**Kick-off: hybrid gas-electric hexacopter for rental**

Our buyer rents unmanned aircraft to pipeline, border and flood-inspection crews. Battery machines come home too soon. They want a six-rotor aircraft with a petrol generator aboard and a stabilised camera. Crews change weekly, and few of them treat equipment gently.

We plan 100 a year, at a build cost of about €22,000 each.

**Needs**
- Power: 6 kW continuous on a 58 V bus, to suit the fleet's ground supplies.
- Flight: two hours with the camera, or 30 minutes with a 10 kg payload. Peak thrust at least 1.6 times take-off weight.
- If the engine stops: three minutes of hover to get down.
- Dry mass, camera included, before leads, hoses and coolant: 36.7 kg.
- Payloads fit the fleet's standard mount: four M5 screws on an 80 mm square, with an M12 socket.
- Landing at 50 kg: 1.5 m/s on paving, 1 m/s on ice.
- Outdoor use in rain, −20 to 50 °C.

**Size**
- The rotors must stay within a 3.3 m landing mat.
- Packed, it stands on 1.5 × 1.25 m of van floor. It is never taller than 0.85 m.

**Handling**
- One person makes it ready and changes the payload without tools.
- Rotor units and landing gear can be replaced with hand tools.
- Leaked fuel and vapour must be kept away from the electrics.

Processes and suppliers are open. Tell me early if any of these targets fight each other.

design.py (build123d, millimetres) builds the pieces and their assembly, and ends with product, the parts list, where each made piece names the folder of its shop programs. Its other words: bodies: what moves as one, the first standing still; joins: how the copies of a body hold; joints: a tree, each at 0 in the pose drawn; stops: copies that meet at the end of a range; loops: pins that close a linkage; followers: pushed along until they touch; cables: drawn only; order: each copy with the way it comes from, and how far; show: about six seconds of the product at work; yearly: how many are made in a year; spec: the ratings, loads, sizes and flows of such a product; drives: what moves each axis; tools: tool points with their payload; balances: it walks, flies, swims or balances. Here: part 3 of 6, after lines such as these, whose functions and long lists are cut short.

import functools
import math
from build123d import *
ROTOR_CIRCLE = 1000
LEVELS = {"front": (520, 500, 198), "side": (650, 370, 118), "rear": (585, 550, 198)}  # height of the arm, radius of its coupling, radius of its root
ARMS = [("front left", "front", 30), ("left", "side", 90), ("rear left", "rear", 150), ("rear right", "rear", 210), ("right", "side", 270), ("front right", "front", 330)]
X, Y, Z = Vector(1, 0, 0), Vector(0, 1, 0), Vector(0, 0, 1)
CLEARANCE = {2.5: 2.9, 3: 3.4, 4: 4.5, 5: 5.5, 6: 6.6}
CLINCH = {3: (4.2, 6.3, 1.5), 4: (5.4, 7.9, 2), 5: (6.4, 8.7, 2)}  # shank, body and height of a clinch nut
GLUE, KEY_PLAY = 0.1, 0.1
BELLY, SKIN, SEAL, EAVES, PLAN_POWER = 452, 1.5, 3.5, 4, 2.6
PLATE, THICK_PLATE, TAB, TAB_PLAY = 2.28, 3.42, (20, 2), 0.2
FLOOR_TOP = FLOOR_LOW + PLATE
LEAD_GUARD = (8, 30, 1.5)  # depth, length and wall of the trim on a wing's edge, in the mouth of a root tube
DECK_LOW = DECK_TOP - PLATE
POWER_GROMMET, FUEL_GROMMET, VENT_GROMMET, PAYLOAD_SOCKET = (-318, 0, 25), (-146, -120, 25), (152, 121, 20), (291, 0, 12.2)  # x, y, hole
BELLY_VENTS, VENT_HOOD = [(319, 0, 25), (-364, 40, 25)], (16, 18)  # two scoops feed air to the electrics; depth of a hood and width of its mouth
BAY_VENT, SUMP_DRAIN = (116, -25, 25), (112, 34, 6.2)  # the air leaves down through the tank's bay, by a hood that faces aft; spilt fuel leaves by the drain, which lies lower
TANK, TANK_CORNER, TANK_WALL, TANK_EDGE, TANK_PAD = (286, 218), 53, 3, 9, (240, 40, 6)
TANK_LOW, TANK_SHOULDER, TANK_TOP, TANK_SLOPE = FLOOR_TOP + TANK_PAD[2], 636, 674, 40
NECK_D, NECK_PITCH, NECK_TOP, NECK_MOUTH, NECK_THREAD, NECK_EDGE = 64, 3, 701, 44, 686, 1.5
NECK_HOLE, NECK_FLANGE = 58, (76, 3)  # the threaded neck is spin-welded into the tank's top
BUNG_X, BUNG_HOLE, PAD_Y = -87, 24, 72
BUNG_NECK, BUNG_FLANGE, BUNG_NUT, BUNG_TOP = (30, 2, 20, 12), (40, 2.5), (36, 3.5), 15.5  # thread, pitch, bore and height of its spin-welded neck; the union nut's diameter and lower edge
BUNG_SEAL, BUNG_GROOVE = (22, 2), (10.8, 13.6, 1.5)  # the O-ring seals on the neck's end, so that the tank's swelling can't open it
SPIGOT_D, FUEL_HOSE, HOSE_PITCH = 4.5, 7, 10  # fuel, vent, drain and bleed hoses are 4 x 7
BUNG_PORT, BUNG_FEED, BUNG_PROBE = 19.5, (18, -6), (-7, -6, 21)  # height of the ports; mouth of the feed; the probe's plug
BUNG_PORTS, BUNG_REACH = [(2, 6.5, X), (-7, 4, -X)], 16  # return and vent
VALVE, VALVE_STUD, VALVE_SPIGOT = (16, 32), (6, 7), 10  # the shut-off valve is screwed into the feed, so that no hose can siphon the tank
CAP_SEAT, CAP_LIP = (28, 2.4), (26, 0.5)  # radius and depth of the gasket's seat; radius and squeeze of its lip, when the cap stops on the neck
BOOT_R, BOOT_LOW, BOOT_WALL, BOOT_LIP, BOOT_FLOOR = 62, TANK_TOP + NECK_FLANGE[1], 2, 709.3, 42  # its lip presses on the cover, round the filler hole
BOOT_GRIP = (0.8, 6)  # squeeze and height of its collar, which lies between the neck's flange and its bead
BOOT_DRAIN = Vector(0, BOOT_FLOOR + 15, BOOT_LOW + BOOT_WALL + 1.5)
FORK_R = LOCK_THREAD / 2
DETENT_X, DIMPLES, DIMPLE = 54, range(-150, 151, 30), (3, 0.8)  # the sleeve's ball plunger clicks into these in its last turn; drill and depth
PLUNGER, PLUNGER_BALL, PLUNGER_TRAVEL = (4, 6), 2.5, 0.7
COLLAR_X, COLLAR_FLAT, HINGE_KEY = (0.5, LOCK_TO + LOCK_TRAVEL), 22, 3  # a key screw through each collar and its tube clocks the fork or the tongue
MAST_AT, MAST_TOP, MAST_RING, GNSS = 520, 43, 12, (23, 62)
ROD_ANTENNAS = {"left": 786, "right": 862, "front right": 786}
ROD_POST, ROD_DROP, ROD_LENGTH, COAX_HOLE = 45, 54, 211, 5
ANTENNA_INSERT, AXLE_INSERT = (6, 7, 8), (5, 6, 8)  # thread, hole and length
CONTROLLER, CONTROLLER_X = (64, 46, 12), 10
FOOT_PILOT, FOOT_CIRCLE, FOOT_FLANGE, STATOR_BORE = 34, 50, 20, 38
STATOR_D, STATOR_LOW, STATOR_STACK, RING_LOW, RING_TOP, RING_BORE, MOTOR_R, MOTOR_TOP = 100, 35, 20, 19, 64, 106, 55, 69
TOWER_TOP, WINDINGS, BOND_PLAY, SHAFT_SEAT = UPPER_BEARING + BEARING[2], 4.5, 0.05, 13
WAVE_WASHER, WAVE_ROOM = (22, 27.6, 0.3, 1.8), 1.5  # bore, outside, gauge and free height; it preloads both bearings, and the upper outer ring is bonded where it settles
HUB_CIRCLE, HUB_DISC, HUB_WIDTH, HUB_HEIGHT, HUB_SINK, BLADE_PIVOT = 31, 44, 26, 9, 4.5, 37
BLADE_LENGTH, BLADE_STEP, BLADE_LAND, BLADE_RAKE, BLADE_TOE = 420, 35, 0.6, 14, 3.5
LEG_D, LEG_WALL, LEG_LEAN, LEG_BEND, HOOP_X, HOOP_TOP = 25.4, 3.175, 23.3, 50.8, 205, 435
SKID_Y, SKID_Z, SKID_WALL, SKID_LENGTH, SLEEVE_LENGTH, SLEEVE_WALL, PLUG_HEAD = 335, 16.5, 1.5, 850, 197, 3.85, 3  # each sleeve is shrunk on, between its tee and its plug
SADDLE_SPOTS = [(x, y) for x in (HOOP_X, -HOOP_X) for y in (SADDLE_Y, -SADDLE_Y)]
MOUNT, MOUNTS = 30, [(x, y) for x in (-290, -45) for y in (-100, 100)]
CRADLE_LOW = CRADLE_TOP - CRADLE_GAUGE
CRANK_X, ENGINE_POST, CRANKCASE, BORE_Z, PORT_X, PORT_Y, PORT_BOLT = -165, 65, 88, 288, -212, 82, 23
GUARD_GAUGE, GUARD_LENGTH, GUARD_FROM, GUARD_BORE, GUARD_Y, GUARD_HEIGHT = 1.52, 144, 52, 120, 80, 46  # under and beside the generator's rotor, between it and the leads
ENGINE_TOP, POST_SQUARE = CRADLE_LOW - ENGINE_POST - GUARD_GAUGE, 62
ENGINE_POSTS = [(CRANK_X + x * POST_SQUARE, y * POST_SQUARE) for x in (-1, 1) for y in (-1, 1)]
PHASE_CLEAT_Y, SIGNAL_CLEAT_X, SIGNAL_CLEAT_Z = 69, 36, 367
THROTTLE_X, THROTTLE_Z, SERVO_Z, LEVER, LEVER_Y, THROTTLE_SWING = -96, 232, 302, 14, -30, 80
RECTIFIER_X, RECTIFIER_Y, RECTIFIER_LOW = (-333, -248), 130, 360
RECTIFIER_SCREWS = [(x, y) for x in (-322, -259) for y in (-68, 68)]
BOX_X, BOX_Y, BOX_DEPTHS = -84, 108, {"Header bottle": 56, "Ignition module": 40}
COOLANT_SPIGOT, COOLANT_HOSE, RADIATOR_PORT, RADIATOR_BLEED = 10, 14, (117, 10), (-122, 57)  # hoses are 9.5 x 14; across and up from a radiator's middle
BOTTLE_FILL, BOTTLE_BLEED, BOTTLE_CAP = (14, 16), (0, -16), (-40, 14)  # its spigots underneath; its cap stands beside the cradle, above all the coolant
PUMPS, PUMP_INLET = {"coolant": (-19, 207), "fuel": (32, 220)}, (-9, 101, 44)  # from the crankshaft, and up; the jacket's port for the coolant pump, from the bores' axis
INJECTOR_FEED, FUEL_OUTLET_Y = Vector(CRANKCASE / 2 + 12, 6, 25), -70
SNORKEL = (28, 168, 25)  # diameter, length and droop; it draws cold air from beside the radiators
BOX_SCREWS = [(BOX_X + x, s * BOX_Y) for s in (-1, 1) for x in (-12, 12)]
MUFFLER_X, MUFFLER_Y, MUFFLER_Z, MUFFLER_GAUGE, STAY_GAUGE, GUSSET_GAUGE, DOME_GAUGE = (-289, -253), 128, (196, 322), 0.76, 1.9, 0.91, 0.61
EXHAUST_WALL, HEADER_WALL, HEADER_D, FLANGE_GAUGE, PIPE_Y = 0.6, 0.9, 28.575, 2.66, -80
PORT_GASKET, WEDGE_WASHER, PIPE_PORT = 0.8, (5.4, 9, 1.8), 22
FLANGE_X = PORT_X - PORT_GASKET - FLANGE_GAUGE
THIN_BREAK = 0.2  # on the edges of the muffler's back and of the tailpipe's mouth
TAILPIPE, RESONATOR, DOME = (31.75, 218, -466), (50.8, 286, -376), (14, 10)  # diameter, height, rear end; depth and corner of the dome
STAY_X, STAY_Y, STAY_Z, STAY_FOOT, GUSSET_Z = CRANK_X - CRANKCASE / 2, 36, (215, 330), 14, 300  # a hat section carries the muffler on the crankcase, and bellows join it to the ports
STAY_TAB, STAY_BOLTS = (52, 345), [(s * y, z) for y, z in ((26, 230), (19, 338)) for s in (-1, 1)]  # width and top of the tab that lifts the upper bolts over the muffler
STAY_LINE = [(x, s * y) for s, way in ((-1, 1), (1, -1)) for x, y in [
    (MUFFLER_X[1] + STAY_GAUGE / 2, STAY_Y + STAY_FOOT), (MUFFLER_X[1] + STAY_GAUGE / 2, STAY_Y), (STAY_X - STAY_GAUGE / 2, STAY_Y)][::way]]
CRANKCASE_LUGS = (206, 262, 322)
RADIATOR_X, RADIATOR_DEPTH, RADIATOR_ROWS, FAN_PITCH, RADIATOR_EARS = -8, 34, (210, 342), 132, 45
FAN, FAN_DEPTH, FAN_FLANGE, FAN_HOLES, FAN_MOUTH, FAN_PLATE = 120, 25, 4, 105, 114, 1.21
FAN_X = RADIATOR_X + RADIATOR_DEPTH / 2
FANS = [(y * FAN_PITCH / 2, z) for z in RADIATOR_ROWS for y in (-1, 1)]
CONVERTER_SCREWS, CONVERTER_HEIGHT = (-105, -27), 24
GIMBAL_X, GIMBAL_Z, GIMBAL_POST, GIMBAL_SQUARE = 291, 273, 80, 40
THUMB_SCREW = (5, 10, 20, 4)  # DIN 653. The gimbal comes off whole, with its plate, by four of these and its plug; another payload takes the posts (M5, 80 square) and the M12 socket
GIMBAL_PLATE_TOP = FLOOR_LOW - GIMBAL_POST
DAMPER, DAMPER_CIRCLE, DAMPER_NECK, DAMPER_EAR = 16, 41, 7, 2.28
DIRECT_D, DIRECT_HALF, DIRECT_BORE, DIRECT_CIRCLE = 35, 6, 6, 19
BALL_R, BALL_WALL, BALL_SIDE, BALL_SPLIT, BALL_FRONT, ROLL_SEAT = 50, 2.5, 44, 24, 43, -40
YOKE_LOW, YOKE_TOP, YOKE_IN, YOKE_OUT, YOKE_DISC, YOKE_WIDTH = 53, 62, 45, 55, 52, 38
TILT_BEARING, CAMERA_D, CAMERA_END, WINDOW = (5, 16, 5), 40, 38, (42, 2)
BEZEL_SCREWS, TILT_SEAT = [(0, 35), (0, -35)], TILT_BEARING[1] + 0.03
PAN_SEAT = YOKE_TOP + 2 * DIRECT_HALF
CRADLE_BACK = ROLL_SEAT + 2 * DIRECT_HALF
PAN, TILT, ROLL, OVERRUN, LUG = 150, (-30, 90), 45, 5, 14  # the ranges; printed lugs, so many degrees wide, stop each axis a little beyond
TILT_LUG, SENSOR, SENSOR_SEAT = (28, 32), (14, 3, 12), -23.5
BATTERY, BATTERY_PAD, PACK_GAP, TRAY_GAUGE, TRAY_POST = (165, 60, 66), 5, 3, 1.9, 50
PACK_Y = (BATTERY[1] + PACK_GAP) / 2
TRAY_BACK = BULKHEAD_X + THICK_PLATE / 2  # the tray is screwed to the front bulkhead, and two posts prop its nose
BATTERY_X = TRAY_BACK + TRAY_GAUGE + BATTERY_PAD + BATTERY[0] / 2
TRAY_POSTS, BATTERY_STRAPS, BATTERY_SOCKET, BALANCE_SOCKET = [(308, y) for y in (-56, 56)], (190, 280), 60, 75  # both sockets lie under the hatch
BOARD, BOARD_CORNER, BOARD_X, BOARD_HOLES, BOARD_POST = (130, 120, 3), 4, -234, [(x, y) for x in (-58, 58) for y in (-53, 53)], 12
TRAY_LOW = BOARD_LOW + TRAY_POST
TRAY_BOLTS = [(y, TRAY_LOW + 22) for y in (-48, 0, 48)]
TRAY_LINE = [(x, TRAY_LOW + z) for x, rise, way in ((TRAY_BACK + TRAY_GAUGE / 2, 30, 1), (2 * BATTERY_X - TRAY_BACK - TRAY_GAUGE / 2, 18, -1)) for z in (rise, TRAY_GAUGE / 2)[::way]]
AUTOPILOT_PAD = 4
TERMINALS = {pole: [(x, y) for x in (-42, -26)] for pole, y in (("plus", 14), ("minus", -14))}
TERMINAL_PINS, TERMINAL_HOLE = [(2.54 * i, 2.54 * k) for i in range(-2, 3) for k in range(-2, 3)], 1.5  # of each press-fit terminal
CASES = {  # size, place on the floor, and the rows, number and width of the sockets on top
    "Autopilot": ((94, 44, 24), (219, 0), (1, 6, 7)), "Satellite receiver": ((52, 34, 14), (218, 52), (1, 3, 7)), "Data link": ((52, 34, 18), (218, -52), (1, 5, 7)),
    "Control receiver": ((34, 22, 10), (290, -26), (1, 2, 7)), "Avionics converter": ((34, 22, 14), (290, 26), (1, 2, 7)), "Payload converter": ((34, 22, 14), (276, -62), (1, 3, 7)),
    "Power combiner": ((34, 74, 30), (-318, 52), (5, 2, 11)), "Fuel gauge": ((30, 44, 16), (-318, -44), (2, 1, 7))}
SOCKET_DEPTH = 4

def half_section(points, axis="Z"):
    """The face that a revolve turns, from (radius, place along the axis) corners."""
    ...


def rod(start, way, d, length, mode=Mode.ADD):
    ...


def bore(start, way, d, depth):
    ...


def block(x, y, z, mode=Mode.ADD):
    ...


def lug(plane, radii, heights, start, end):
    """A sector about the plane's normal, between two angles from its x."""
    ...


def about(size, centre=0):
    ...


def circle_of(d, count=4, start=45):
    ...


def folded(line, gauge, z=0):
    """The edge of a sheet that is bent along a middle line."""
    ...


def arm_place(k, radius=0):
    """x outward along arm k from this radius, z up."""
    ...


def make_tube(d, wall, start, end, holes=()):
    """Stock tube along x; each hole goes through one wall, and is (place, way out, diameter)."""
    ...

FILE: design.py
def make_muffler_stay():
    with BuildPart() as stay:
        extrude(folded(STAY_LINE, STAY_GAUGE, STAY_Z[0]), STAY_Z[1] - STAY_Z[0], dir=Z)
        block((STAY_X - STAY_GAUGE, STAY_X), about(STAY_TAB[0]), (STAY_Z[1], STAY_TAB[1]))
        with BuildSketch(Plane.YZ.offset(STAY_X)):
            with Locations([(0, z) for z in CRANKCASE_LUGS[1:]]):
                RectangleRounded(26, 18, 3)
            with Locations(STAY_BOLTS):
                Circle(CLEARANCE[5] / 2 + 0.25)
        extrude(amount=-STAY_GAUGE, mode=Mode.SUBTRACT)
    return stay.part


def make_stay_gusset():  # closes the hat, so that the muffler can't sway
    with BuildPart() as gusset:
        with BuildSketch():
            with Locations((MUFFLER_X[1], 0)):
                Rectangle(STAY_X - STAY_GAUGE - MUFFLER_X[1], 2 * STAY_Y - STAY_GAUGE, align=(Align.MIN, Align.CENTER))
            chamfer(vertices(), 3)
        extrude(amount=GUSSET_GAUGE)
    return gusset.part


def make_header_flange(gauge=FLANGE_GAUGE):
    """The port's gasket has the same outline."""
    with BuildPart() as flange:
        with BuildSketch():
            RectangleRounded(38, 2 * PORT_BOLT + 16, 12)
            Circle(HEADER_D / 2 - 2, mode=Mode.SUBTRACT)
            with Locations((0, PORT_BOLT), (0, -PORT_BOLT)):
                Circle(CLEARANCE[5] / 2 + 0.25, mode=Mode.SUBTRACT)
        extrude(amount=gauge)
    return flange.part


def make_tailpipe():
    """It runs through the muffler and is welded to both walls; the gas enters by its cross hole"""
    with BuildPart() as pipe:
        add(make_tube(TAILPIPE[0], EXHAUST_WALL, TAILPIPE[2], MUFFLER_X[1] - MUFFLER_GAUGE))
        chamfer(edges().group_by(Axis.X)[0], THIN_BREAK)
        bore((sum(MUFFLER_X) / 2, -TAILPIPE[0] / 2, 0), Y, PIPE_PORT, TAILPIPE[0])
    return pipe.part


def make_resonator():
    return make_tube(RESONATOR[0], EXHAUST_WALL, RESONATOR[2], MUFFLER_X[0])


def make_resonator_dome():
    """Its inner face lies on z = 0, and it opens toward +z."""
    depth, corner = DOME
    with BuildPart() as dome:
        rod((0, 0, -DOME_GAUGE), Z, RESONATOR[0], depth + DOME_GAUGE)
        fillet(edges().sort_by(Axis.Z)[0], corner + DOME_GAUGE)
        offset(amount=-DOME_GAUGE, openings=faces().sort_by(Axis.Z)[-1])
    return dome.part


# Gimbal
def direct_holes(plane, start, length, d=CLEARANCE[2.5], centre=DIRECT_BORE):
    """The three screws and the cable way of a direct-drive motor whose axis is the plane's normal."""
    for x, y in circle_of(DIRECT_CIRCLE, 3, 90):
        bore(plane.from_local_coords((x, y, start)), plane.z_dir, d, length)
    if centre:
        bore(plane.from_local_coords((0, 0, start)), plane.z_dir, centre, length)


PAN_PLANE = Plane((0, 0, YOKE_TOP), x_dir=-X, z_dir=Z)  # the faces of the three rotors, z toward their stators
TILT_PLANE = Plane((0, YOKE_IN - 2 * DIRECT_HALF, 0), x_dir=X, z_dir=Y)
ROLL_PLANE = Plane((CRADLE_BACK, 0, 0), x_dir=-Y, z_dir=-X)
DIRECT_WALL = 3
TILT_LUGS, ROLL_LUGS = Plane((0, 0, 0), x_dir=Z, z_dir=Y), Plane((0, 0, 0), x_dir=-Z, z_dir=X)
TILT_STOP = math.degrees(math.asin(YOKE_WIDTH / 2 / TILT_LUG[0])) + OVERRUN  # the ball's two lugs meet the yoke's left arm


def make_gimbal_plate():
    with BuildPart() as plate:
        with BuildSketch():
            RectangleRounded(2 * DAMPER_CIRCLE + 16, 2 * DAMPER_CIRCLE + 16, 9)
            Circle(33, mode=Mode.SUBTRACT)
            with PolarLocations(DAMPER_CIRCLE, 4):
                Circle(DAMPER_NECK / 2, mode=Mode.SUBTRACT)
            with GridLocations(2 * GIMBAL_SQUARE, 2 * GIMBAL_SQUARE, 2, 2):
                Circle(CLEARANCE[5] / 2, mode=Mode.SUBTRACT)
        extrude(amount=PLATE)
    return plate.part


EAR_LOW = GIMBAL_PLATE_TOP + DAMPER - GIMBAL_Z
BASE_TOP, BASE_R, BASE_LEDGE = EAR_LOW + 10, 30, EAR_LOW - 6


def make_gimbal_base():
    floor = PAN_SEAT + DIRECT_WALL
    with BuildPart() as base:
        with BuildSketch(Plane.XY.offset(EAR_LOW)):
            for turn in (0, 90):
                SlotCenterToCenter(2 * DAMPER_CIRCLE, 15, rotation=turn)
            with PolarLocations(DAMPER_CIRCLE, 4):
                Circle(DAMPER_NECK / 2, mode=Mode.SUBTRACT)
            Circle(BASE_R - 1, mode=Mode.SUBTRACT)
        extrude(amount=DAMPER_EAR)
        revolve(half_section([(0, PAN_SEAT), (BASE_R - 2, PAN_SEAT), (BASE_R - 2, YOKE_TOP + 2), (BASE_R, YOKE_TOP + 2), (BASE_R, BASE_TOP), (BASE_R - 2, BASE_TOP),
                              (BASE_R - 2, BASE_LEDGE), (BASE_R - 4, BASE_LEDGE), (BASE_R - 4, floor), (0, floor)]), Axis.Z)
        lug(Plane.XY, (20, BASE_R - 1), (YOKE_TOP + 2, PAN_SEAT + 1), *about(360 - 2 * (PAN + OVERRUN) - LUG, 90))
        direct_holes(PAN_PLANE, 2 * DIRECT_HALF, DIRECT_WALL)
    return base.part


def make_gimbal_yoke():
    with BuildPart() as yoke:
        with BuildSketch(Plane.YZ):
            with Locations((0, YOKE_TOP)):
                RectangleRounded(2 * YOKE_OUT, 200, 30, align=(Align.CENTER, Align.MAX))
            with Locations((0, YOKE_LOW)):
                RectangleRounded(2 * YOKE_IN, 200, 22, align=(Align.CENTER, Align.MAX), mode=Mode.SUBTRACT)
        extrude(amount=YOKE_DISC, both=True)
        with BuildSketch(Plane.XZ):
            Circle(YOKE_DISC / 2)
            Rectangle(YOKE_WIDTH, YOKE_TOP, align=(Align.CENTER, Align.MIN))
        extrude(amount=YOKE_OUT, both=True, mode=Mode.INTERSECT)
        lug(Plane.XY, (20, 24.5), (YOKE_TOP - 1, YOKE_TOP + 7), *about(LUG, 270))
        direct_holes(PAN_PLANE, -20, 20)
        direct_holes(PAN_PLANE, -20, 20 - DIRECT_WALL, 5.5, 0)
        direct_holes(TILT_PLANE, 2 * DIRECT_HALF, 20)
        direct_holes(TILT_PLANE, 2 * DIRECT_HALF + DIRECT_WALL, 20, 5.5, 0)
        bore((0, -YOKE_IN, 0), -Y, TILT_SEAT, 20)
        with BuildSketch(Plane.YZ):  # cable groove over the left arm
            with Locations((0, YOKE_TOP + 1)):
                RectangleRounded(2 * YOKE_OUT + 2, 200, 31, align=(Align.CENTER, Align.MAX))
            with Locations((0, YOKE_TOP - 4)):
                RectangleRounded(2 * YOKE_OUT - 8, 200, 26, align=(Align.CENTER, Align.MAX), mode=Mode.SUBTRACT)
            Rectangle(100, 100, align=Align.MIN, mode=Mode.INTERSECT)
        extrude(amount=2, both=True, mode=Mode.SUBTRACT)
    return yoke.part


def ball_body(inset=0.0):
    with BuildPart() as ball:
        Sphere(BALL_R - inset, rotation=(0, 90, 0))
        block((ROLL_SEAT - DIRECT_WALL * (not inset), BALL_FRONT - inset), about(2 * (BALL_SIDE - inset)), about(2 * BALL_R + 2), Mode.INTERSECT)
    return ball.part


def make_camera_ball():
    with BuildPart() as ball:
        add(ball_body())
        add(ball_body(BALL_WALL), mode=Mode.SUBTRACT)
        rod(TILT_PLANE.origin - Y * DIRECT_WALL, Y, DIRECT_D + 6, 2 * DIRECT_HALF)  # well for the tilt motor
        bore(TILT_PLANE.origin, Y, DIRECT_D + 2, 20)
        rod((0, -YOKE_IN, 0), Y, 8.4, 8)  # boss for the tilt axle
        rod((0, -BALL_SIDE + 1, 0), Y, 12, 10)
        bore((0, -YOKE_OUT, 0), Y, AXLE_INSERT[1], 30)
        for y, z in BEZEL_SCREWS:
            rod((BALL_SPLIT, y, z), -X, 8, 10)
            block((BALL_SPLIT - 8, BALL_SPLIT), about(3), sorted((z, z * 1.2)))
            bore((BALL_SPLIT, y, z), -X, 2.3, 10)
        split(bisect_by=Plane.YZ.offset(BALL_SPLIT), keep=Keep.BOTTOM)
        lug(TILT_LUGS, TILT_LUG, (38, YOKE_IN + 4), -TILT_STOP - TILT[1] - LUG, -TILT_STOP - TILT[1])
        for side in (1, -1):
            lug(ROLL_LUGS, (19, 24), (ROLL_SEAT - 1, CRADLE_BACK - 3), *about(LUG, side * (ROLL + OVERRUN + LUG)))
        direct_holes(TILT_PLANE, -DIRECT_WALL, DIRECT_WALL)
        direct_holes(TILT_PLANE, -2 * BALL_R, BALL_R - 10, 4.5, 0)  # ways for the driver
        direct_holes(ROLL_PLANE, 2 * DIRECT_HALF, DIRECT_WALL, centre=0)
    return ball.part


def make_camera_bezel():
    with BuildPart() as bezel:
        add(ball_body())
        add(ball_body(BALL_WALL), mode=Mode.SUBTRACT)
        for y, z in BEZEL_SCREWS:
            rod((BALL_SPLIT, y, z), X, 9, 8)
        add(ball_body(), mode=Mode.INTERSECT)
        split(bisect_by=Plane.YZ.offset(BALL_SPLIT), keep=Keep.TOP)
        lug(TILT_LUGS, TILT_LUG, (38, YOKE_IN + 4), TILT_STOP - TILT[0], TILT_STOP - TILT[0] + LUG)
        for y, z in BEZEL_SCREWS:
            bore((BALL_SPLIT, y, z), X, 3.2, 20)
            bore((BALL_SPLIT + 2.5, y, z), X, 6.2, 20)
        bore((BALL_FRONT, 0, 0), -X, WINDOW[0] + 1, 1.2)
        bore((BALL_FRONT, 0, 0), -X, WINDOW[0] - 6, 6)
    return bezel.part


CRADLE_SCREW_X = CRADLE_BACK + 14


def make_camera_cradle():
    with BuildPart() as cradle:
        rod((CRADLE_BACK, 0, 0), X, CAMERA_D + 5, 20)
        block((CRADLE_SCREW_X - 4, CRADLE_SCREW_X + 4), about(8), about(CAMERA_D + 6))
        block(about(SENSOR[0], CRADLE_BACK + 10), (SENSOR_SEAT, -CAMERA_D / 2), about(SENSOR[2]))
        lug(ROLL_LUGS, (19, 22), (CRADLE_BACK - 7, CRADLE_BACK + 1), *about(LUG))
        bore((CRADLE_BACK + DIRECT_WALL + 4, 0, 0), X, CAMERA_D + 0.4, 20)
        bore((CRADLE_BACK + DIRECT_WALL, 0, 0), X, CAMERA_D - 6, 20)
        direct_holes(ROLL_PLANE, -DIRECT_WALL, DIRECT_WALL)
        bore((CRADLE_SCREW_X, 0, -CAMERA_D), Z, CLEARANCE[2.5], 2 * CAMERA_D)
    return cradle.part


# Electrics
def make_battery_tray():
    """Drawn with y up and z across the aircraft; its flanges stop the packs fore and aft."""
    half = BATTERY[1] + 4
    with BuildPart() as tray:
        extrude(folded(TRAY_LINE, TRAY_GAUGE, -half), 2 * half, dir=Z)
        with BuildSketch(Plane.XZ.offset(-TRAY_LOW)):
            with Locations([(BATTERY_X + x, y) for x in (-37, 37) for y in (-24, 24)]):
                RectangleRounded(62, 36, 8)
            with Locations(TRAY_POSTS):
                Circle(CLEARANCE[3] / 2)
        extrude(amount=-TRAY_GAUGE, mode=Mode.SUBTRACT)
        for y, z in TRAY_BOLTS:
            bore((TRAY_BACK, z, y), X, CLEARANCE[4], TRAY_GAUGE)
    return tray.part


def make_power_board():
    with BuildPart() as board:
        with BuildSketch():
            RectangleRounded(*BOARD[:2], BOARD_CORNER)
            with Locations(BOARD_HOLES):
                Circle(1.6, mode=Mode.SUBTRACT)
            with Locations(TERMINALS["plus"] + TERMINALS["minus"]):
                with Locations(TERMINAL_PINS):
                    Circle(TERMINAL_HOLE / 2, mode=Mode.SUBTRACT)
        extrude(amount=BOARD[2])
    return board.part


# Standard parts
HEADS = {"ISO4762": {2.5: (4.5, 2.5), 4: (7, 4), 5: (8.5, 5)}, "ISO7380": {3: (5.7, 1.65), 4: (7.6, 2.2), 5: (9.5, 2.75), 6: (10.5, 3.3)}, "ISO4017": {5: (8, 3.5)}, "TAPPING": {2.9: (5.5, 2.4)}}
SCREWS = {  # standard, diameter, length
    "Cover screw": ("ISO7380", 4, 10), "Strap screw": ("ISO7380", 4, 8), "Collar screw": ("ISO4762", 4, 14), "Mast screw": ("ISO4762", 4, 14), "Pod clamp screw": ("ISO4762", 4, 12), "Pod key screw": ("ISO7380", 4, 6),
    "Socket key screw": ("ISO7380", 4, 6), "Hinge key screw": ("ISO7380", HINGE_KEY, 8), "Tray bolt": ("ISO7380", 4, 8),
    "Lid screw": ("ISO7380", 3, 8), "Motor screw": ("ISO4762", 4, 10), "Shaft screw": ("ISO7380", 5, 12), "Hub screw": ("ISO4762", 4, 12), "Pivot screw": ("ISO7380", 6, 25), "Saddle bolt": ("ISO4762", 5, 35),
    "Mount screw": ("ISO7380", 6, 16), "Engine screw": ("ISO7380", 6, 12), "Cradle screw": ("ISO7380", 4, 10), "Radiator screw": ("ISO7380", 4, 10), "Fan screw": ("ISO7380", 4, 35),
    "Converter screw": ("ISO7380", 4, 30), "Exhaust bolt": ("ISO4017", 5, 12), "Gimbal motor screw": ("ISO4762", 2.5, 6),
    "Camera screw": ("ISO4762", 2.5, 6), "Tilt axle screw": ("ISO4762", 5, 12), "Bezel screw": ("TAPPING", 2.9, 9.5), "Tray screw": ("ISO7380", 3, 8), "Board screw": ("ISO7380", 3, 8)}


def hexagon(across_flats, z0, z1, mode=Mode.ADD):
    add(Solid.extrude(Face(Wire.make_polygon([(x, y, z0) for x, y in circle_of(across_flats / math.cos(math.pi / 6), 6, 0)])), Z * (z1 - z0)), mode=mode)


@functools.cache
def make_screw(standard, d, length):
    head, height = HEADS[standard][d]
    with BuildPart() as screw:
        rod((0, 0, 0), -Z, d, length)
        if standard == "ISO4017":
            hexagon(head, 0, height)
        else:
            crown = [(head / 2, 0.9 * height), (0.45 * head, height)] if standard == "ISO4762" else [(head / 2, 0.2 * height), (0.42 * head, 0.65 * height), (0.27 * head, height)]
            revolve(half_section([(0, 0), (head / 2, 0), *crown, (0, height)]), Axis.Z)
            hexagon((0.75 if standard == "ISO4762" else 0.6) * d, 0.45 * height, height, Mode.SUBTRACT)
    return screw.part


def make_ring(inside, outside, height, z=0):
    """Washers, bushes, inserts, standoffs and gaskets."""
    with BuildPart() as ring:
        rod((0, 0, z), Z, outside, height)
        bore((0, 0, z), Z, inside, height)
    return ring.part


def make_turned(points):
    """Small round units, from their half section."""
    with BuildPart() as turned:
        revolve(half_section(points), Axis.Z)
    return turned.part


def make_clinch_nut(d):
    shank, body, height = CLINCH[d]
    return make_turned([(d / 2, -0.9), (shank / 2, -0.9), (shank / 2, 0), (body / 2, 0), (body / 2, height), (d / 2, height)])


def make_insert(d, outside, length):
    return make_ring(d, outside, length, -length)


def make_nut(d, across_flats, height, collar=0):
    with BuildPart() as nut:
        hexagon(across_flats, 0, height)
        rod((0, 0, 0), Z, 0.9 * across_flats, height + collar)
        bore((0, 0, 0), Z, d, height + collar)
    return nut.part


def make_bearing_ring(size, outer):
    d, outside, width = size
    race = d + 0.32 * (outside - d)
    return make_ring(race + 0.1, outside, width) if outer else make_ring(d, race, width)


def make_wave_washer():
    """At its free height."""
    inside, outside, gauge, free = WAVE_WASHER
    step = (inside + outside) / 16
    wave = [(k * step, (free - gauge) * (1 + math.cos(k * math.pi / 2)) / 2) for k in range(-6, 7)]
    with BuildPart() as washer:
        with BuildSketch(Plane.XZ):
            with BuildLine():
                low, high = (Spline(*((x, z + rise) for x, z in wave), tangents=[(1, 0), (1, 0)]) for rise in (0, gauge))
                Line(low @ 0, high @ 0)
                Line(low @ 1, high @ 1)
            make_face()
        extrude(amount=outside, both=True)
        add(make_ring(inside, outside, free + 2, -1), mode=Mode.INTERSECT)
    return washer.part


def make_plunger():
    (d, length), room = PLUNGER, PLUNGER_BALL / 2 + 0.03
    return make_turned([(room, 0), (d / 2, 0), (d / 2, length), (0, length), (0, PLUNGER_BALL + 0.2), (room, PLUNGER_BALL + 0.2)])


def make_plunger_ball():
    with BuildPart() as ball:
        Sphere(PLUNGER_BALL / 2)
    return ball.part

def make_lead_guard():
    depth, length, wall = LEAD_GUARD
    with BuildPart() as guard:
        block((-depth, wall), about(THICK_PLATE + 2 * wall), about(length))
        fillet(edges().filter_by(Axis.Z).group_by(Axis.X)[-1], 2)
        block((-depth, 0), about(THICK_PLATE), about(length), Mode.SUBTRACT)
    return guard.part


def make_belly_vent():
    """Its flange lies under the belly, and its hood opens toward +x; a mesh lies in its mouth."""
    r, (depth, mouth) = BELLY_VENTS[0][2] / 2 - GLUE, VENT_HOOD
    with BuildPart() as vent:
        revolve(half_section([(0, -depth), (r - 2, -depth), (r, 2 - depth), (r, -1.5), (r + 3, -1.5), (r + 3, 0), (r, 0), (r, 5.5), (r - 1, 5.5), (r - 1, 2.4 - depth), (r - 2.4, 1 - depth), (0, 1 - depth)]), Axis.Z)
        block((0, r), about(mouth), (1 - depth, -3), Mode.SUBTRACT)
    return vent.part


def make_sump_drain():
    r = SUMP_DRAIN[2] / 2 - GLUE
    return make_turned([(1.5, PLATE), (r, PLATE), (r, 0), (8, 0), (8, -1.5), (SPIGOT_D / 2, -1.5), (SPIGOT_D / 2, -14), (1.5, -14)])


def make_panel_socket(grip=PLATE):
    return make_turned([(0, -6), (4, -6), (4, -12), (6, -12), (6, grip), (8, grip), (8, grip + 4), (0, grip + 4)])


def make_thumb_screw():
    d, length, head, height = THUMB_SCREW
    return make_turned([(0, -length), (d / 2, -length), (d / 2, 0), (head / 2 - 0.4, 0), (head / 2, 0.4), (head / 2, height - 0.4), (head / 2 - 0.4, height), (0, height)])


def make_cap_gasket():
    (r, depth), (lip, squeeze) = CAP_SEAT, CAP_LIP
    return make_turned([(lip - 3, depth), (r - GLUE, depth), (r - GLUE, 1), (lip + 1, 1), (lip + 0.3, -squeeze), (lip - 0.3, -squeeze), (lip - 1, 1), (lip - 3, 1)])


def make_spacer(d, across_flats, length):
    """Hexagon spacer: a stud below z = 0, a tapped hole at the top."""
    with BuildPart() as spacer:
        hexagon(across_flats, 0, length)
        rod((0, 0, 0), -Z, d, STUDS[d])
        bore((0, 0, length), -Z, d, 10)
    return spacer.part


STUDS = {3: 8, 5: 8, 6: 10}


def make_grommet(hole, grip=PLATE):
    r = hole / 2
    return make_turned([(r - 2.5, -2), (r + 1.5, -2), (r + 1.5, 0), (r, 0), (r, grip), (r + 1.5, grip), (r + 1.5, grip + 2), (r - 2.5, grip + 2)])


def make_skid_plug():
    ribs, head = LEG_D / 2 - SKID_WALL + 0.35, SKID_Z - 1
    return make_turned([(0, -14), (ribs - 1, -14), (ribs, -12), (ribs, 0), (head, 0), (head, PLUG_HEAD), (0, PLUG_HEAD)])


def make_toggle_switch():
    with BuildPart() as switch:
        block(about(13), about(12), (-10 - SKIN, -SKIN))
        block(about(10), about(0.8), (-15 - SKIN, -10 - SKIN))
        rod((0, 0, -SKIN), Z, 6, 8)
        rod((0, 0, 5), Z, 3, 10)
    return switch.part


# Bought units; each tapped hole is (diameter, mouth, way in, depth)
TAPPED = {
    "Crankcase": [*((6, (x - CRANK_X, y, ENGINE_TOP), -Z, 12) for x, y in ENGINE_POSTS), *((5, (STAY_X - CRANK_X, y, z), X, 12) for y, z in STAY_BOLTS)],
    "Cylinder": [(5, (PORT_X - CRANK_X, PORT_Y, z), X, 11) for z in (PORT_BOLT, -PORT_BOLT)],
    "Rectifier": [(4, (x, y, CRADLE_LOW), -Z, 8) for x, y in RECTIFIER_SCREWS],
    "Header bottle": [(4, (x - BOX_X, 0, 0), -Z, 8) for x, _ in BOX_SCREWS[:2]],
    "Radiator": [*((4, (RADIATOR_DEPTH / 2, (a * FAN_PITCH + b * FAN_HOLES) / 2, c * FAN_HOLES / 2), -X, 10) for a in (-1, 1) for b in (-1, 1) for c in (-1, 1)),
                 *((4, (0, a * FAN_PITCH, c * RADIATOR_EARS), -Y * a, 9) for a in (-1, 1) for c in (-1, 1)), *((4, (0, y, 1 - FAN_PITCH / 2), Z, 8) for y in CONVERTER_SCREWS)],
    "Gimbal rotor": [(2.5, (x, y, 0), Z, 4.5) for x, y in circle_of(DIRECT_CIRCLE, 3, 90)],
    "Gimbal stator": [(2.5, (x, y, 2 * DIRECT_HALF), -Z, 4.5) for x, y in circle_of(DIRECT_CIRCLE, 3, 90)],
    "Camera": [(2.5, (CRADLE_SCREW_X, 0, s * CAMERA_D / 2), -Z * s, 4.5) for s in (1, -1)],
    "Tank bung": [(VALVE_STUD[0], (*BUNG_FEED, BUNG_PORT), -X, VALVE_STUD[1] + 2)],
    "Engine mount": [(6, (0, 0, MOUNT), -Z, 10)]}
TAPPED["Ignition module"] = TAPPED["Header bottle"]


def tap(unit):
    for d, mouth, way, depth in TAPPED[unit]:
        bore(mouth, way, d, depth)


def make_stator():
    with BuildPart() as stator:
        with BuildSketch(Plane.XY.offset(STATOR_LOW)):
            Circle(STATOR_D / 2)
            Circle(STATOR_BORE / 2, mode=Mode.SUBTRACT)
            with PolarLocations(STATOR_D / 2, 18):
                Rectangle(4, 2.5, mode=Mode.SUBTRACT)
            with PolarLocations(27, 6):
                Circle(3.5, mode=Mode.SUBTRACT)
        extrude(amount=STATOR_STACK)
        low, high = STATOR_LOW - WINDINGS, STATOR_LOW + STATOR_STACK + WINDINGS
        revolve(half_section([(35, low), (45, low), (47, low + 2), (47, high - 2), (45, high), (35, high), (33, high - 2), (33, low + 2)]), Axis.Z)  # the windings
    return stator.part


def make_magnet_ring():
    magnets, top = STATOR_D / 2 + 0.6, STATOR_LOW + STATOR_STACK
    return make_turned([(51, RING_LOW), (52, RING_LOW), (MOTOR_R, RING_LOW + 7), (MOTOR_R, RING_TOP), (RING_BORE / 2, RING_TOP), (RING_BORE / 2, top), (magnets, top),
                        (magnets, STATOR_LOW), (RING_BORE / 2, STATOR_LOW), (RING_BORE / 2, RING_LOW + 7)])


def socket_spots(rows, count, width):
    return [((i - (count - 1) / 2) * (width + 3), (k - (rows - 1) / 2) * (width + 3)) for k in range(rows) for i in range(count)]


def make_case(size, sockets=(0, 0, 0)):
    """A cased or potted board, standing on z = 0."""
    with BuildPart() as case:
        with BuildSketch():
            RectangleRounded(*size[:2], 3)
        extrude(amount=size[2])
        for x, y in socket_spots(*sockets):
            block(about(sockets[2], x), about(sockets[2], y), (size[2] - SOCKET_DEPTH, size[2]), Mode.SUBTRACT)
    return case.part


def case_place(name):
    return Pos(*CASES[name][1], FLOOR_TOP + AUTOPILOT_PAD * (name == "Autopilot"))


def cased(name):
    return case_place(name) * make_case(CASES[name][0], CASES[name][2])


def make_speed_controller():
    with BuildPart() as controller:
        add(make_case(CONTROLLER))
        for y in (-15, 15):
            rod((-16, y, CONTROLLER[2] + 5), X, 12, 26)
    return controller.part


def make_satellite_antenna():
    r, height = GNSS[0] / 2, GNSS[1]
    return make_turned([(0, -6), (3, -6), (3, 0), (r - 3, 0), (r, 3), (r, height - 2), (r - 2, height), (0, height)])


def make_rod_antenna():
    """A swivel antenna, folded along the arm toward -x; z = 0 is its seat."""
    drop = ROD_POST - ROD_DROP
    with BuildPart() as antenna:
        rod((0, 0, 0), Z, 6, 6)
        rod((0, 0, 0), -Z, 13, 7 - drop)
        add(Pos(0, 0, drop) * Solid.revolve(half_section([(0, 0), (5.5, 0), (5.5, -112), (2.6, -128), (2, -ROD_LENGTH), (0, -ROD_LENGTH)], "X"), 360, Axis.X))
    return antenna.part


def make_crankcase():
    half = CRANKCASE / 2
    with BuildPart() as case:
        with BuildSketch(Plane.XY.offset(196)):
            RectangleRounded(CRANKCASE, CRANKCASE, 10)
        extrude(amount=ENGINE_TOP - 196)
        with BuildSketch(Plane.XY.offset(ENGINE_TOP)):
            for turn in (45, 135):
                SlotCenterToCenter(2 * math.hypot(*TAPPED["Crankcase"][0][1][:2]), 22, rotation=turn)
        extrude(amount=-14)
        for z in CRANKCASE_LUGS:  # bolt lugs along the split
            for side in (1, -1):
                rod((side * half, -9, z), Y, 12, 18)
        revolve(half_section([(0, 122), (36, 122), (56, 141), (56, 166), (half, 180), (half, 196), (0, 196)]), Axis.Z)  # flywheel housing
        for x, y in circle_of(62):
            rod((x, y, 122), -Z, 10, 3)
        revolve(half_section([(0, 140), (50, 146), (50, 166), (10, 170), (10, ENGINE_TOP), (0, ENGINE_TOP)]), Axis.Z, mode=Mode.SUBTRACT)
        tap("Crankcase")
    return case.part


def make_crankshaft():
    return make_turned([(0, 148), (48, 148), (48, 164), (9.95, 164), (9.95, ENGINE_TOP + 62), (0, ENGINE_TOP + 62)])


def make_cylinder():
    """Water-jacketed, with its head; along y, the exhaust port toward -x."""
    foot = CRANKCASE / 2
    with BuildPart() as cylinder:
        with BuildSketch(Plane.XZ.offset(-foot)):
            RectangleRounded(68, 76, 10)
        extrude(amount=-8)
        rod((0, foot, 0), Y, 66, 20)
        for y, d, length in [(58, 80, 50), (62, 85, 4), (76, 85, 4), (90, 85, 4), (108, 86, 7), (115, 76, 12), (127, 34, 4)]:
            rod((0, y, 0), Y, d, length)
        for x, z in circle_of(58, 6, 0):
            rod((x, 127, z), Y, 9, 5)
        with BuildSketch(Plane.YZ.offset(PORT_X - CRANK_X)):
            with Locations((PORT_Y, 0)):
                RectangleRounded(38, 2 * PORT_BOLT + 16, 12)
        extrude(amount=26)
        bore((PORT_X - CRANK_X, PORT_Y, 0), X, HEADER_D - 4, 20)
        for z in (22, -22):  # coolant spigots
            rod((20, 100, z), X, COOLANT_SPIGOT, 30)
        rod(PUMP_INLET, -Z, 13, 14)  # the right jacket feeds the pump here; the left one's port is plugged
        tap("Cylinder")
    return cylinder.part


def make_plug_cap():
    with BuildPart() as cap:
        rod((0, 131, 0), Y, 22, 23)
        rod((0, 145, 0), Z, 12, 26)
    return cap.part


def make_generator_stator():
    return make_turned([(11, 0), (30, 0), (30, 12), (48, 12), (50, 8), (63, 8), (66, 12), (66, 46), (63, 50), (50, 50), (48, 46), (11, 46)])


def make_generator_rotor():
    with BuildPart() as rotor:
        revolve(half_section([(66.7, 8), (74, 8), (74, 54), (69, 59), (16, 59), (16, 62), (9.95, 62), (9.95, 49), (18, 49), (18, 54), (66.7, 54)]), Axis.Z)
        for x, y in circle_of(86, 8, 0):
            bore((x, y, 50), Z, 22, 10)
    return rotor.part


INTAKE_END = 2 * (THROTTLE_X - CRANK_X) - CRANKCASE / 2


def make_throttle_body():
    start, shaft = CRANKCASE / 2, THROTTLE_X - CRANK_X
    with BuildPart() as body:
        rod((start, 0, 0), X, 38, INTAKE_END - start)
        rod((shaft, LEVER_Y + 4, 0), Y, 16, 52)
        rod((INJECTOR_FEED.X, 0, 0), Y + Z, 14, 42)  # injector
        rod(INJECTOR_FEED, Y, SPIGOT_D, 16)
        bore((start, 0, 0), X, 28, INTAKE_END - start)
        bore((shaft, LEVER_Y, 0), Y, 6.1, 52)
    return body.part


def make_air_filter():
    """A shut can round the element, with its snorkel toward +y."""
    d, length, droop = SNORKEL
    way = Y.rotate(Axis.X, -droop)
    with BuildPart() as air:
        revolve(half_section([(14, 0), (36, 0), (36, 34), (30, 37), (0, 37), (0, 30), (14, 30)], "X"), Axis.X)
        rod(X * 16 + way * 20, way, d, length - 20)
        bore(X * 16, way, d - 2, length)
    return air.part


LEVER_TIP = Vector(LEVER * math.cos(math.radians(THROTTLE_SWING / 2)), 0, -LEVER * math.sin(math.radians(THROTTLE_SWING / 2)))


def make_lever(butterfly):
    """The servo's horn, or the throttle's lever with its spindle and plate; about y."""
    with BuildPart() as lever:
        with BuildSketch(Plane.XZ.offset(-LEVER_Y)):
            with Locations((LEVER_TIP.X / 2, LEVER_TIP.Z / 2)):
                SlotCenterToCenter(LEVER, 9, rotation=-THROTTLE_SWING / 2)
        extrude(amount=-3)
        rod((0, LEVER_Y, 0), Y, 6, 50 if butterfly else 12)
        rod(LEVER_TIP + Y * LEVER_Y, -Y, 3, 4)
        rod(LEVER_TIP + Y * (LEVER_Y - 3), -Y, 6, 1.5)
        if butterfly:
            rod((-0.5, 0, 0), X, 27, 1)
    return lever.part


def make_throttle_link():
    with BuildPart() as link:
        with BuildSketch(Plane.XZ.offset(0.3 - LEVER_Y)):
            with Locations((0, (SERVO_Z - THROTTLE_Z) / 2)):
                SlotCenterToCenter(SERVO_Z - THROTTLE_Z, 7, rotation=90)
            with Locations((0, 0), (0, SERVO_Z - THROTTLE_Z)):
                Circle(1.55, mode=Mode.SUBTRACT)
        extrude(amount=2.4)
    return link.part


def make_throttle_servo():
    with BuildPart() as servo:
        block((CRANKCASE / 2 + CRANK_X - THROTTLE_X, 11), (LEVER_Y + 4, LEVER_Y + 40), (-28, 11))
        bore((0, LEVER_Y, 0), Y, 6.1, 13)
    return servo.part


def make_coolant_pump():
    """Along z from its foot on the crankcase."""
    with BuildPart() as pump:
        revolve(half_section([(0, 0), (12, 0), (12, 16), (24, 16), (24, 54), (31, 56), (31, 78), (28, 81), (5, 81), (5, 79), (0, 79)]), Axis.Z)
        rod((0, -18, 67), X, COOLANT_SPIGOT, 36)
        rod((PUMP_INLET[0] - PUMPS["coolant"][0], 0, PUMP_INLET[1] - CRANKCASE / 2), Y, 13, BORE_Z - PUMP_INLET[2] - PUMPS["coolant"][1])  # suction neck
    return pump.part


FUEL_OUTLET = Vector(INJECTOR_FEED.X - PUMPS["fuel"][0], THROTTLE_Z + INJECTOR_FEED.Z - PUMPS["fuel"][1]).normalized() * 22


def make_fuel_pump():
    """Along z from its foot on the crankcase, with the spigots for feed and return on its end."""
    with BuildPart() as pump:
        revolve(half_section([(0, 0), (14, 0), (14, 46), (16, 46), (16, 56), (0, 56)]), Axis.Z)
        for side in (1, -1):
            rod((side * HOSE_PITCH / 2, 0, 56), Z, SPIGOT_D, 10)
        rod((0, 0, -FUEL_OUTLET_Y - CRANKCASE / 2), FUEL_OUTLET, SPIGOT_D, FUEL_OUTLET.length)
    return pump.part


def make_bellows():
    r, (start, end) = HEADER_D / 2, (MUFFLER_X[1], FLANGE_X)
    folds = [(r + 3 * (k % 4 in (1, 2)), start + 6 + (end - start - 12) * k / 19) for k in range(20)]
    with BuildPart() as bellows:
        revolve(half_section([(r, start), *folds, (r, end), (r - HEADER_WALL, end), (r - HEADER_WALL, start)], "X"), Axis.X)
    return bellows.part


def make_rectifier():
    with BuildPart() as box:
        block(RECTIFIER_X, about(2 * RECTIFIER_Y), (RECTIFIER_LOW, CRADLE_LOW))
        for side in (1, -1):
            for k in range(7):
                block(about(4.5, RECTIFIER_X[0] + 20 + 8.5 * k), about(10, side * RECTIFIER_Y), (RECTIFIER_LOW + 9, CRADLE_LOW - 16), Mode.SUBTRACT)
        for x, y in MOUNTS[:2]:
            bore((x, y, CRADLE_LOW), -Z, 20, 10)
        tap("Rectifier")
    return box.part


def make_hung_box(unit):
    """The header bottle or the ignition module, hanging from z = 0."""
    depth = BOX_DEPTHS[unit]
    with BuildPart() as box:
        with BuildSketch():
            RectangleRounded(42, 46, 6)
        extrude(amount=-depth)
        if unit == "Header bottle":
            rod((*BOTTLE_FILL, -depth), -Z, COOLANT_SPIGOT, 10)
            rod((*BOTTLE_BLEED, -depth), -Z, SPIGOT_D, 10)
            rod((0, RADIATOR_BLEED[0] + BOX_Y, RADIATOR_ROWS[1] + RADIATOR_BLEED[1] - CRADLE_LOW), X, SPIGOT_D, 29)
            rod((0, 0, -10), -Y, 12, -BOTTLE_CAP[0])  # filler neck and cap
            rod((0, BOTTLE_CAP[0], -17), Z, 14, 17 + BOTTLE_CAP[1])
            rod((0, BOTTLE_CAP[0], BOTTLE_CAP[1]), -Z, 18, 7)
        tap(unit)
    return box.part


def make_engine_mount():
    r = MOUNT / 2
    with BuildPart() as mount:
        revolve(half_section([(0, -12), (3, -12), (3, 0), (r, 0), (r, 3), (r - 2, r), (r, MOUNT - 3), (r, MOUNT), (0, MOUNT)]), Axis.Z)
        tap("Engine mount")
    return mount.part


def make_radiator():
    with BuildPart() as radiator:
        with BuildSketch(Plane.YZ):
            RectangleRounded(2 * FAN_PITCH, FAN_PITCH - 2, 6)
            with GridLocations(1, 8, 1, 12):
                Rectangle(2 * FAN_PITCH - 44, 5.5, mode=Mode.SUBTRACT)
        extrude(amount=RADIATOR_DEPTH / 2, both=True)
        for side in (1, -1):
            rod((0, side * RADIATOR_PORT[0], RADIATOR_PORT[1]), -X, COOLANT_SPIGOT, RADIATOR_DEPTH / 2 + 14)
        rod((0, *RADIATOR_BLEED), -X, SPIGOT_D, RADIATOR_DEPTH / 2 + 10)
        tap("Radiator")
    return radiator.part


def make_fan_frame():
    with BuildPart() as frame:
        with BuildSketch():
            RectangleRounded(FAN, FAN, 6)
            Circle(FAN / 2 - 2, mode=Mode.SUBTRACT)
            with GridLocations(FAN_HOLES, FAN_HOLES, 2, 2):
                Circle(CLEARANCE[4] / 2, mode=Mode.SUBTRACT)
        extrude(amount=FAN_DEPTH)
        with BuildSketch(Plane.XY.offset(FAN_FLANGE)):  # its corners are recessed between the flanges
            with GridLocations(FAN, FAN, 2, 2):
                Rectangle(FAN / 2, FAN / 2)
            Circle(FAN / 2 + 1, mode=Mode.SUBTRACT)
            with GridLocations(FAN_HOLES, FAN_HOLES, 2, 2):
                Circle(4.5, mode=Mode.SUBTRACT)
        extrude(amount=FAN_DEPTH - 2 * FAN_FLANGE, mode=Mode.SUBTRACT)
        block(about(FAN - 2), about(5), (0, 3))
        block(about(5), about(FAN - 2), (0, 3))
        rod((0, 0, 0), Z, 42, 3)
        rod((0, 0, 0), Z, 30, 18)
    return frame.part


def make_fan_impeller():
    with BuildPart() as impeller:
        with Locations((0, 0, 14)):
            with PolarLocations(38, 7):
                Box(40, 30, 1.5, rotation=(35, 0, 0))
        rod((0, 0, 0), Z, FAN_MOUTH - 2, FAN_DEPTH, Mode.INTERSECT)
        revolve(half_section([(0, 3.5), (23, 3.5), (23, 22), (21, 24), (0, 24)]), Axis.Z)
        bore((0, 0, 0), Z, 30.2, 18.2)
    return impeller.part


def make_converter():
    with BuildPart() as converter:
        block((-15, 69), (CONVERTER_SCREWS[0] - 23, CONVERTER_SCREWS[1] + 19), (-CONVERTER_HEIGHT, 0))
        for x in (0, 36):  # cable glands
            rod((x, CONVERTER_SCREWS[0] - 23, -CONVERTER_HEIGHT / 2 - 2), -Y, 18, 8)
        for y in CONVERTER_SCREWS:
            bore((0, y, 0), -Z, CLEARANCE[4], CONVERTER_HEIGHT)
    return converter.part


def make_gimbal_rotor():
    with BuildPart() as rotor:
        add(make_ring(10.1, DIRECT_D, DIRECT_HALF - 0.2))
        tap("Gimbal rotor")
    return rotor.part


def make_gimbal_stator():
    with BuildPart() as stator:
        add([make_ring(DIRECT_BORE, DIRECT_D, DIRECT_HALF, DIRECT_HALF), make_ring(DIRECT_BORE, 10, DIRECT_HALF, 0.5)])
        tap("Gimbal stator")
    return stator.part


def make_camera():
    r, back = CAMERA_D / 2, CRADLE_BACK + DIRECT_WALL + 4
    with BuildPart() as camera:
        revolve(half_section([(0, back), (r, back), (r, 20), (r - 2, 20), (r - 2, CAMERA_END), (r - 5, CAMERA_END), (r - 9, CAMERA_END - 4), (0, CAMERA_END - 2)], "X"), Axis.X)
        tap("Camera")
    return camera.part


def make_damper():
    neck, top = DAMPER_NECK / 2, DAMPER + DAMPER_EAR
    return make_turned([(2, -PLATE - 2), (4.5, -PLATE - 2), (4.5, -PLATE), (neck, -PLATE), (neck, 0), (5.5, 0), (7.5, 5), (7.5, DAMPER - 5), (5.5, DAMPER), (neck, DAMPER), (neck, top), (4.5, top), (4.5, top + 2), (2, top + 2)])


def make_bung_neck():
    (d, _, inside, top), (flange, seat_top), pilot = BUNG_NECK, BUNG_FLANGE, BUNG_HOLE / 2 - GLUE
    return make_turned([(inside / 2, -TANK_WALL), (pilot, -TANK_WALL), (pilot, 0), (flange / 2, 0), (flange / 2, seat_top), (d / 2, seat_top), (d / 2, top - 1), (d / 2 - 1, top), (inside / 2, top)])


def make_bung_seal():
    with BuildPart() as seal:
        Torus(sum(BUNG_SEAL) / 2, BUNG_SEAL[1] / 2)
    return seal.part


def make_tank_bung():
    """Its feed and its return point to +x. The union nut is drawn in one with it, and the tubes inside the tank are left out"""
    (d, _, inside, top), (nut, low), (inner, outer, depth) = BUNG_NECK, BUNG_NUT, BUNG_GROOVE
    with BuildPart() as bung:
        revolve(half_section([(0, 0), (inside / 2 - 0.3, 0), (inside / 2 - 0.3, top), (inner, top), (inner, top + depth), (outer, top + depth), (outer, top), (d / 2, top), (d / 2, low),
                              (nut / 2, low), (nut / 2, BUNG_TOP - 1), (nut / 2 - 1, BUNG_TOP), (0, BUNG_TOP)]), Axis.Z)
        for x, y, way in BUNG_PORTS:
            rod((x, y, BUNG_TOP), Z, 6, BUNG_PORT + 3 - BUNG_TOP)
            rod((x, y, BUNG_PORT), way, SPIGOT_D, BUNG_REACH)
        block((0, BUNG_FEED[0]), about(10, BUNG_FEED[1]), (BUNG_TOP - 1, BUNG_PORT + 5))
        rod(BUNG_PROBE, -Z, 8, BUNG_PROBE[2] - BUNG_TOP)
        tap("Tank bung")
    return bung.part


def make_fuel_valve():
    (d, length), (stud, depth) = VALVE, VALVE_STUD
    return make_turned([(0, -depth), (stud / 2, -depth), (stud / 2, 0), (5, 0), (5, 2), (d / 2, 2), (d / 2, length), (SPIGOT_D / 2, length), (SPIGOT_D / 2, length + VALVE_SPIGOT), (0, length + VALVE_SPIGOT)])


def make_filler_neck():
    r, pilot, flange, seat_top = NECK_D / 2, NECK_HOLE / 2 - GLUE, NECK_FLANGE[0] / 2, TANK_TOP + NECK_FLANGE[1]
    bead = seat_top + BOOT_GRIP[1]
    return make_turned([(pilot - 2, TANK_TOP - TANK_WALL), (pilot, TANK_TOP - TANK_WALL), (pilot, TANK_TOP), (flange, TANK_TOP), (flange, seat_top), (r, seat_top),
                        (r, bead), (r + 1, bead), (r, bead + 2), (r, NECK_TOP - NECK_EDGE), (r - NECK_EDGE, NECK_TOP), (NECK_MOUTH / 2, NECK_TOP), (NECK_MOUTH / 2, NECK_TOP - 3), (pilot - 2, NECK_TOP - 6)])


def make_filler_boot():
    """Catches rain and spilt fuel round the neck."""
    neck, floor, collar = NECK_D / 2 - BOOT_GRIP[0], BOOT_LOW + BOOT_WALL, BOOT_LOW + BOOT_GRIP[1]
    with BuildPart() as boot:
        revolve(half_section([(neck, BOOT_LOW), (BOOT_FLOOR, BOOT_LOW), (BOOT_R, BOOT_LIP - 6), (BOOT_R, BOOT_LIP), (BOOT_R - 4, BOOT_LIP), (BOOT_R - 4, BOOT_LIP - 6), (BOOT_FLOOR - 1, floor),
                              (neck + 3, floor), (neck + 3, collar), (neck, collar)]), Axis.Z)
        rod(BOOT_DRAIN, -Y, SPIGOT_D, 15)
        bore(BOOT_DRAIN, -Y, 2.8, 19)
    return boot.part


def make_battery():
    top = BATTERY[2]
    with BuildPart() as pack:
        add(make_case(BATTERY))
        with BuildSketch(Plane.XY.offset(top)):
            with Locations((BATTERY_SOCKET, 0)):
                Rectangle(14, 24)
            chamfer(vertices().group_by(Axis.X)[-1], 3)  # its key
            with Locations((BALANCE_SOCKET, 0)):
                Rectangle(6, 26)
        extrude(amount=-SOCKET_DEPTH, mode=Mode.SUBTRACT)
    return pack.part


BATTERY_LOW = TRAY_LOW + TRAY_GAUGE + BATTERY_PAD


def make_battery_strap():
    """Drawn with x across the aircraft and y up."""
    half, top = BATTERY[1] + 4, BATTERY_LOW + BATTERY[2]
    with BuildPart() as strap:
        with BuildSketch():
            inside = Polygon((-half, TRAY_LOW), (half, TRAY_LOW), (half, TRAY_LOW + TRAY_GAUGE), (PACK_Y + BATTERY[1] / 2, top), (-PACK_Y - BATTERY[1] / 2, top), (-half, TRAY_LOW + TRAY_GAUGE), align=None)
            offset(amount=1.5)
            add(inside, mode=Mode.SUBTRACT)
        extrude(amount=10, both=True)
    return strap.part


# Places
def seat(point, way):
    """A place whose z points along the way: for a screw, toward its head."""
    return Plane(point, z_dir=way).location


def across(x=0, turn=0):
    """For pieces that are drawn with x across the aircraft and y up."""
    return Pos(x, 0, 0) * Rot(0, 0, turn) * Plane.YZ.location


def direct_screws(plane, depth, way):
    return [plane.location * seat((x, y, depth), way) for x, y in circle_of(DIRECT_CIRCLE, 3, 90)]


SIX, SIDES = range(6), (1, -1)
ARM_NAMES = [arm[0] for arm in ARMS]
HANDS = [1 if k % 2 else -1 for k in SIX]
HINGES = [arm_place(k, LEVELS[ARMS[k][1]][1]) for k in SIX]
PODS = [arm_place(k, ROTOR_CIRCLE) for k in SIX]
COLLARS = [hinge * Plane.YZ.offset(x).location for hinge in HINGES for x in COLLAR_X]
SOCKETS = [arm_place(k, LEVELS[level][2]) * Rot(0 if level == "side" else math.copysign(90, math.sin(math.radians(2 * angle))), 0, 0) for k, (_, level, angle) in enumerate(ARMS)]  # the key screw on top, or inboard
WING_ARMS = [k for k in SIX if ARMS[k][1] != "side"]
BALL_SEAT = FORK_R - DIMPLE[1] + PLUNGER_BALL / 2 / math.sin(math.radians(59))
MAST_ARMS = [k for k in SIX if ARMS[k][1] == "side"]
MASTS = [arm_place(k, MAST_AT - MAST_RING / 2) * Plane((0, 0, 0), x_dir=-Z, z_dir=X).location for k in MAST_ARMS]
ROD_ARMS = [ARM_NAMES.index(name) for name in ROD_ANTENNAS]
RODS = [arm_place(k, ROD_ANTENNAS[ARM_NAMES[k]]) for k in ROD_ARMS]
PIVOTS = [pod * Pos(0, side * BLADE_PIVOT, 0) * Rot(0, 0, 180 + side * BLADE_TOE) for pod in PODS for side in SIDES]
TEES = [Pos(x, side * SKID_Y, SKID_Z) for side in SIDES for x in (HOOP_X, -HOOP_X)]
SKID_ENDS = [Pos(0, side * SKID_Y, SKID_Z) * Rot(0, 0, turn) for side in SIDES for turn in (0, 180)]
SADDLES = [Pos(x, y, HOOP_TOP) * Rot(turn, 0, 0) for turn in (0, 180) for x, y in SADDLE_SPOTS]
TANK_CORNERS = [Pos(x * (TANK[0] / 2 - TANK_CORNER), y * (TANK[1] / 2 - TANK_CORNER), DECK_LOW) * Rot(0, 0, 90 * k) for k, (x, y) in enumerate([(1, 1), (-1, 1), (-1, -1), (1, -1)])]
BUNG = Plane((BUNG_X, 0, TANK_TOP), x_dir=(FUEL_GROMMET[0] - BUNG_X, FUEL_GROMMET[1], 0), z_dir=Z).location  # toward the hoses' way down
ENGINE = Pos(CRANK_X, 0, 0)
PHASE_CLEAT = Plane.XZ.offset(-PHASE_CLEAT_Y).location * Pos(CRANK_X, ENGINE_TOP, 0)
SIGNAL_CLEATS = [Plane((CRANK_X + side * SIGNAL_CLEAT_X, GUARD_Y + GUARD_GAUGE / 2, SIGNAL_CLEAT_Z), x_dir=Z, z_dir=X).location for side in SIDES]
CYLINDERS = [Pos(CRANK_X, 0, BORE_Z) * Rot(turn, 0, 0) for turn in (0, 180)]
FLANGES = [Plane.YZ.offset(FLANGE_X).location * Pos(side * PORT_Y, BORE_Z, 0) for side in SIDES]
FLANGE_BOLTS = [place * seat((0, side * PORT_BOLT, 0), -Z) for place in FLANGES for side in SIDES] + [seat((STAY_X - STAY_GAUGE, y, z), -X) for y, z in STAY_BOLTS]
FAN_PLACES = [Plane.YZ.offset(FAN_X).location * Pos(y, z, 0) for y, z in FANS]
GIMBAL = Pos(GIMBAL_X, 0, GIMBAL_Z)
DIRECT_PLANES = (PAN_PLANE, TILT_PLANE, ROLL_PLANE)
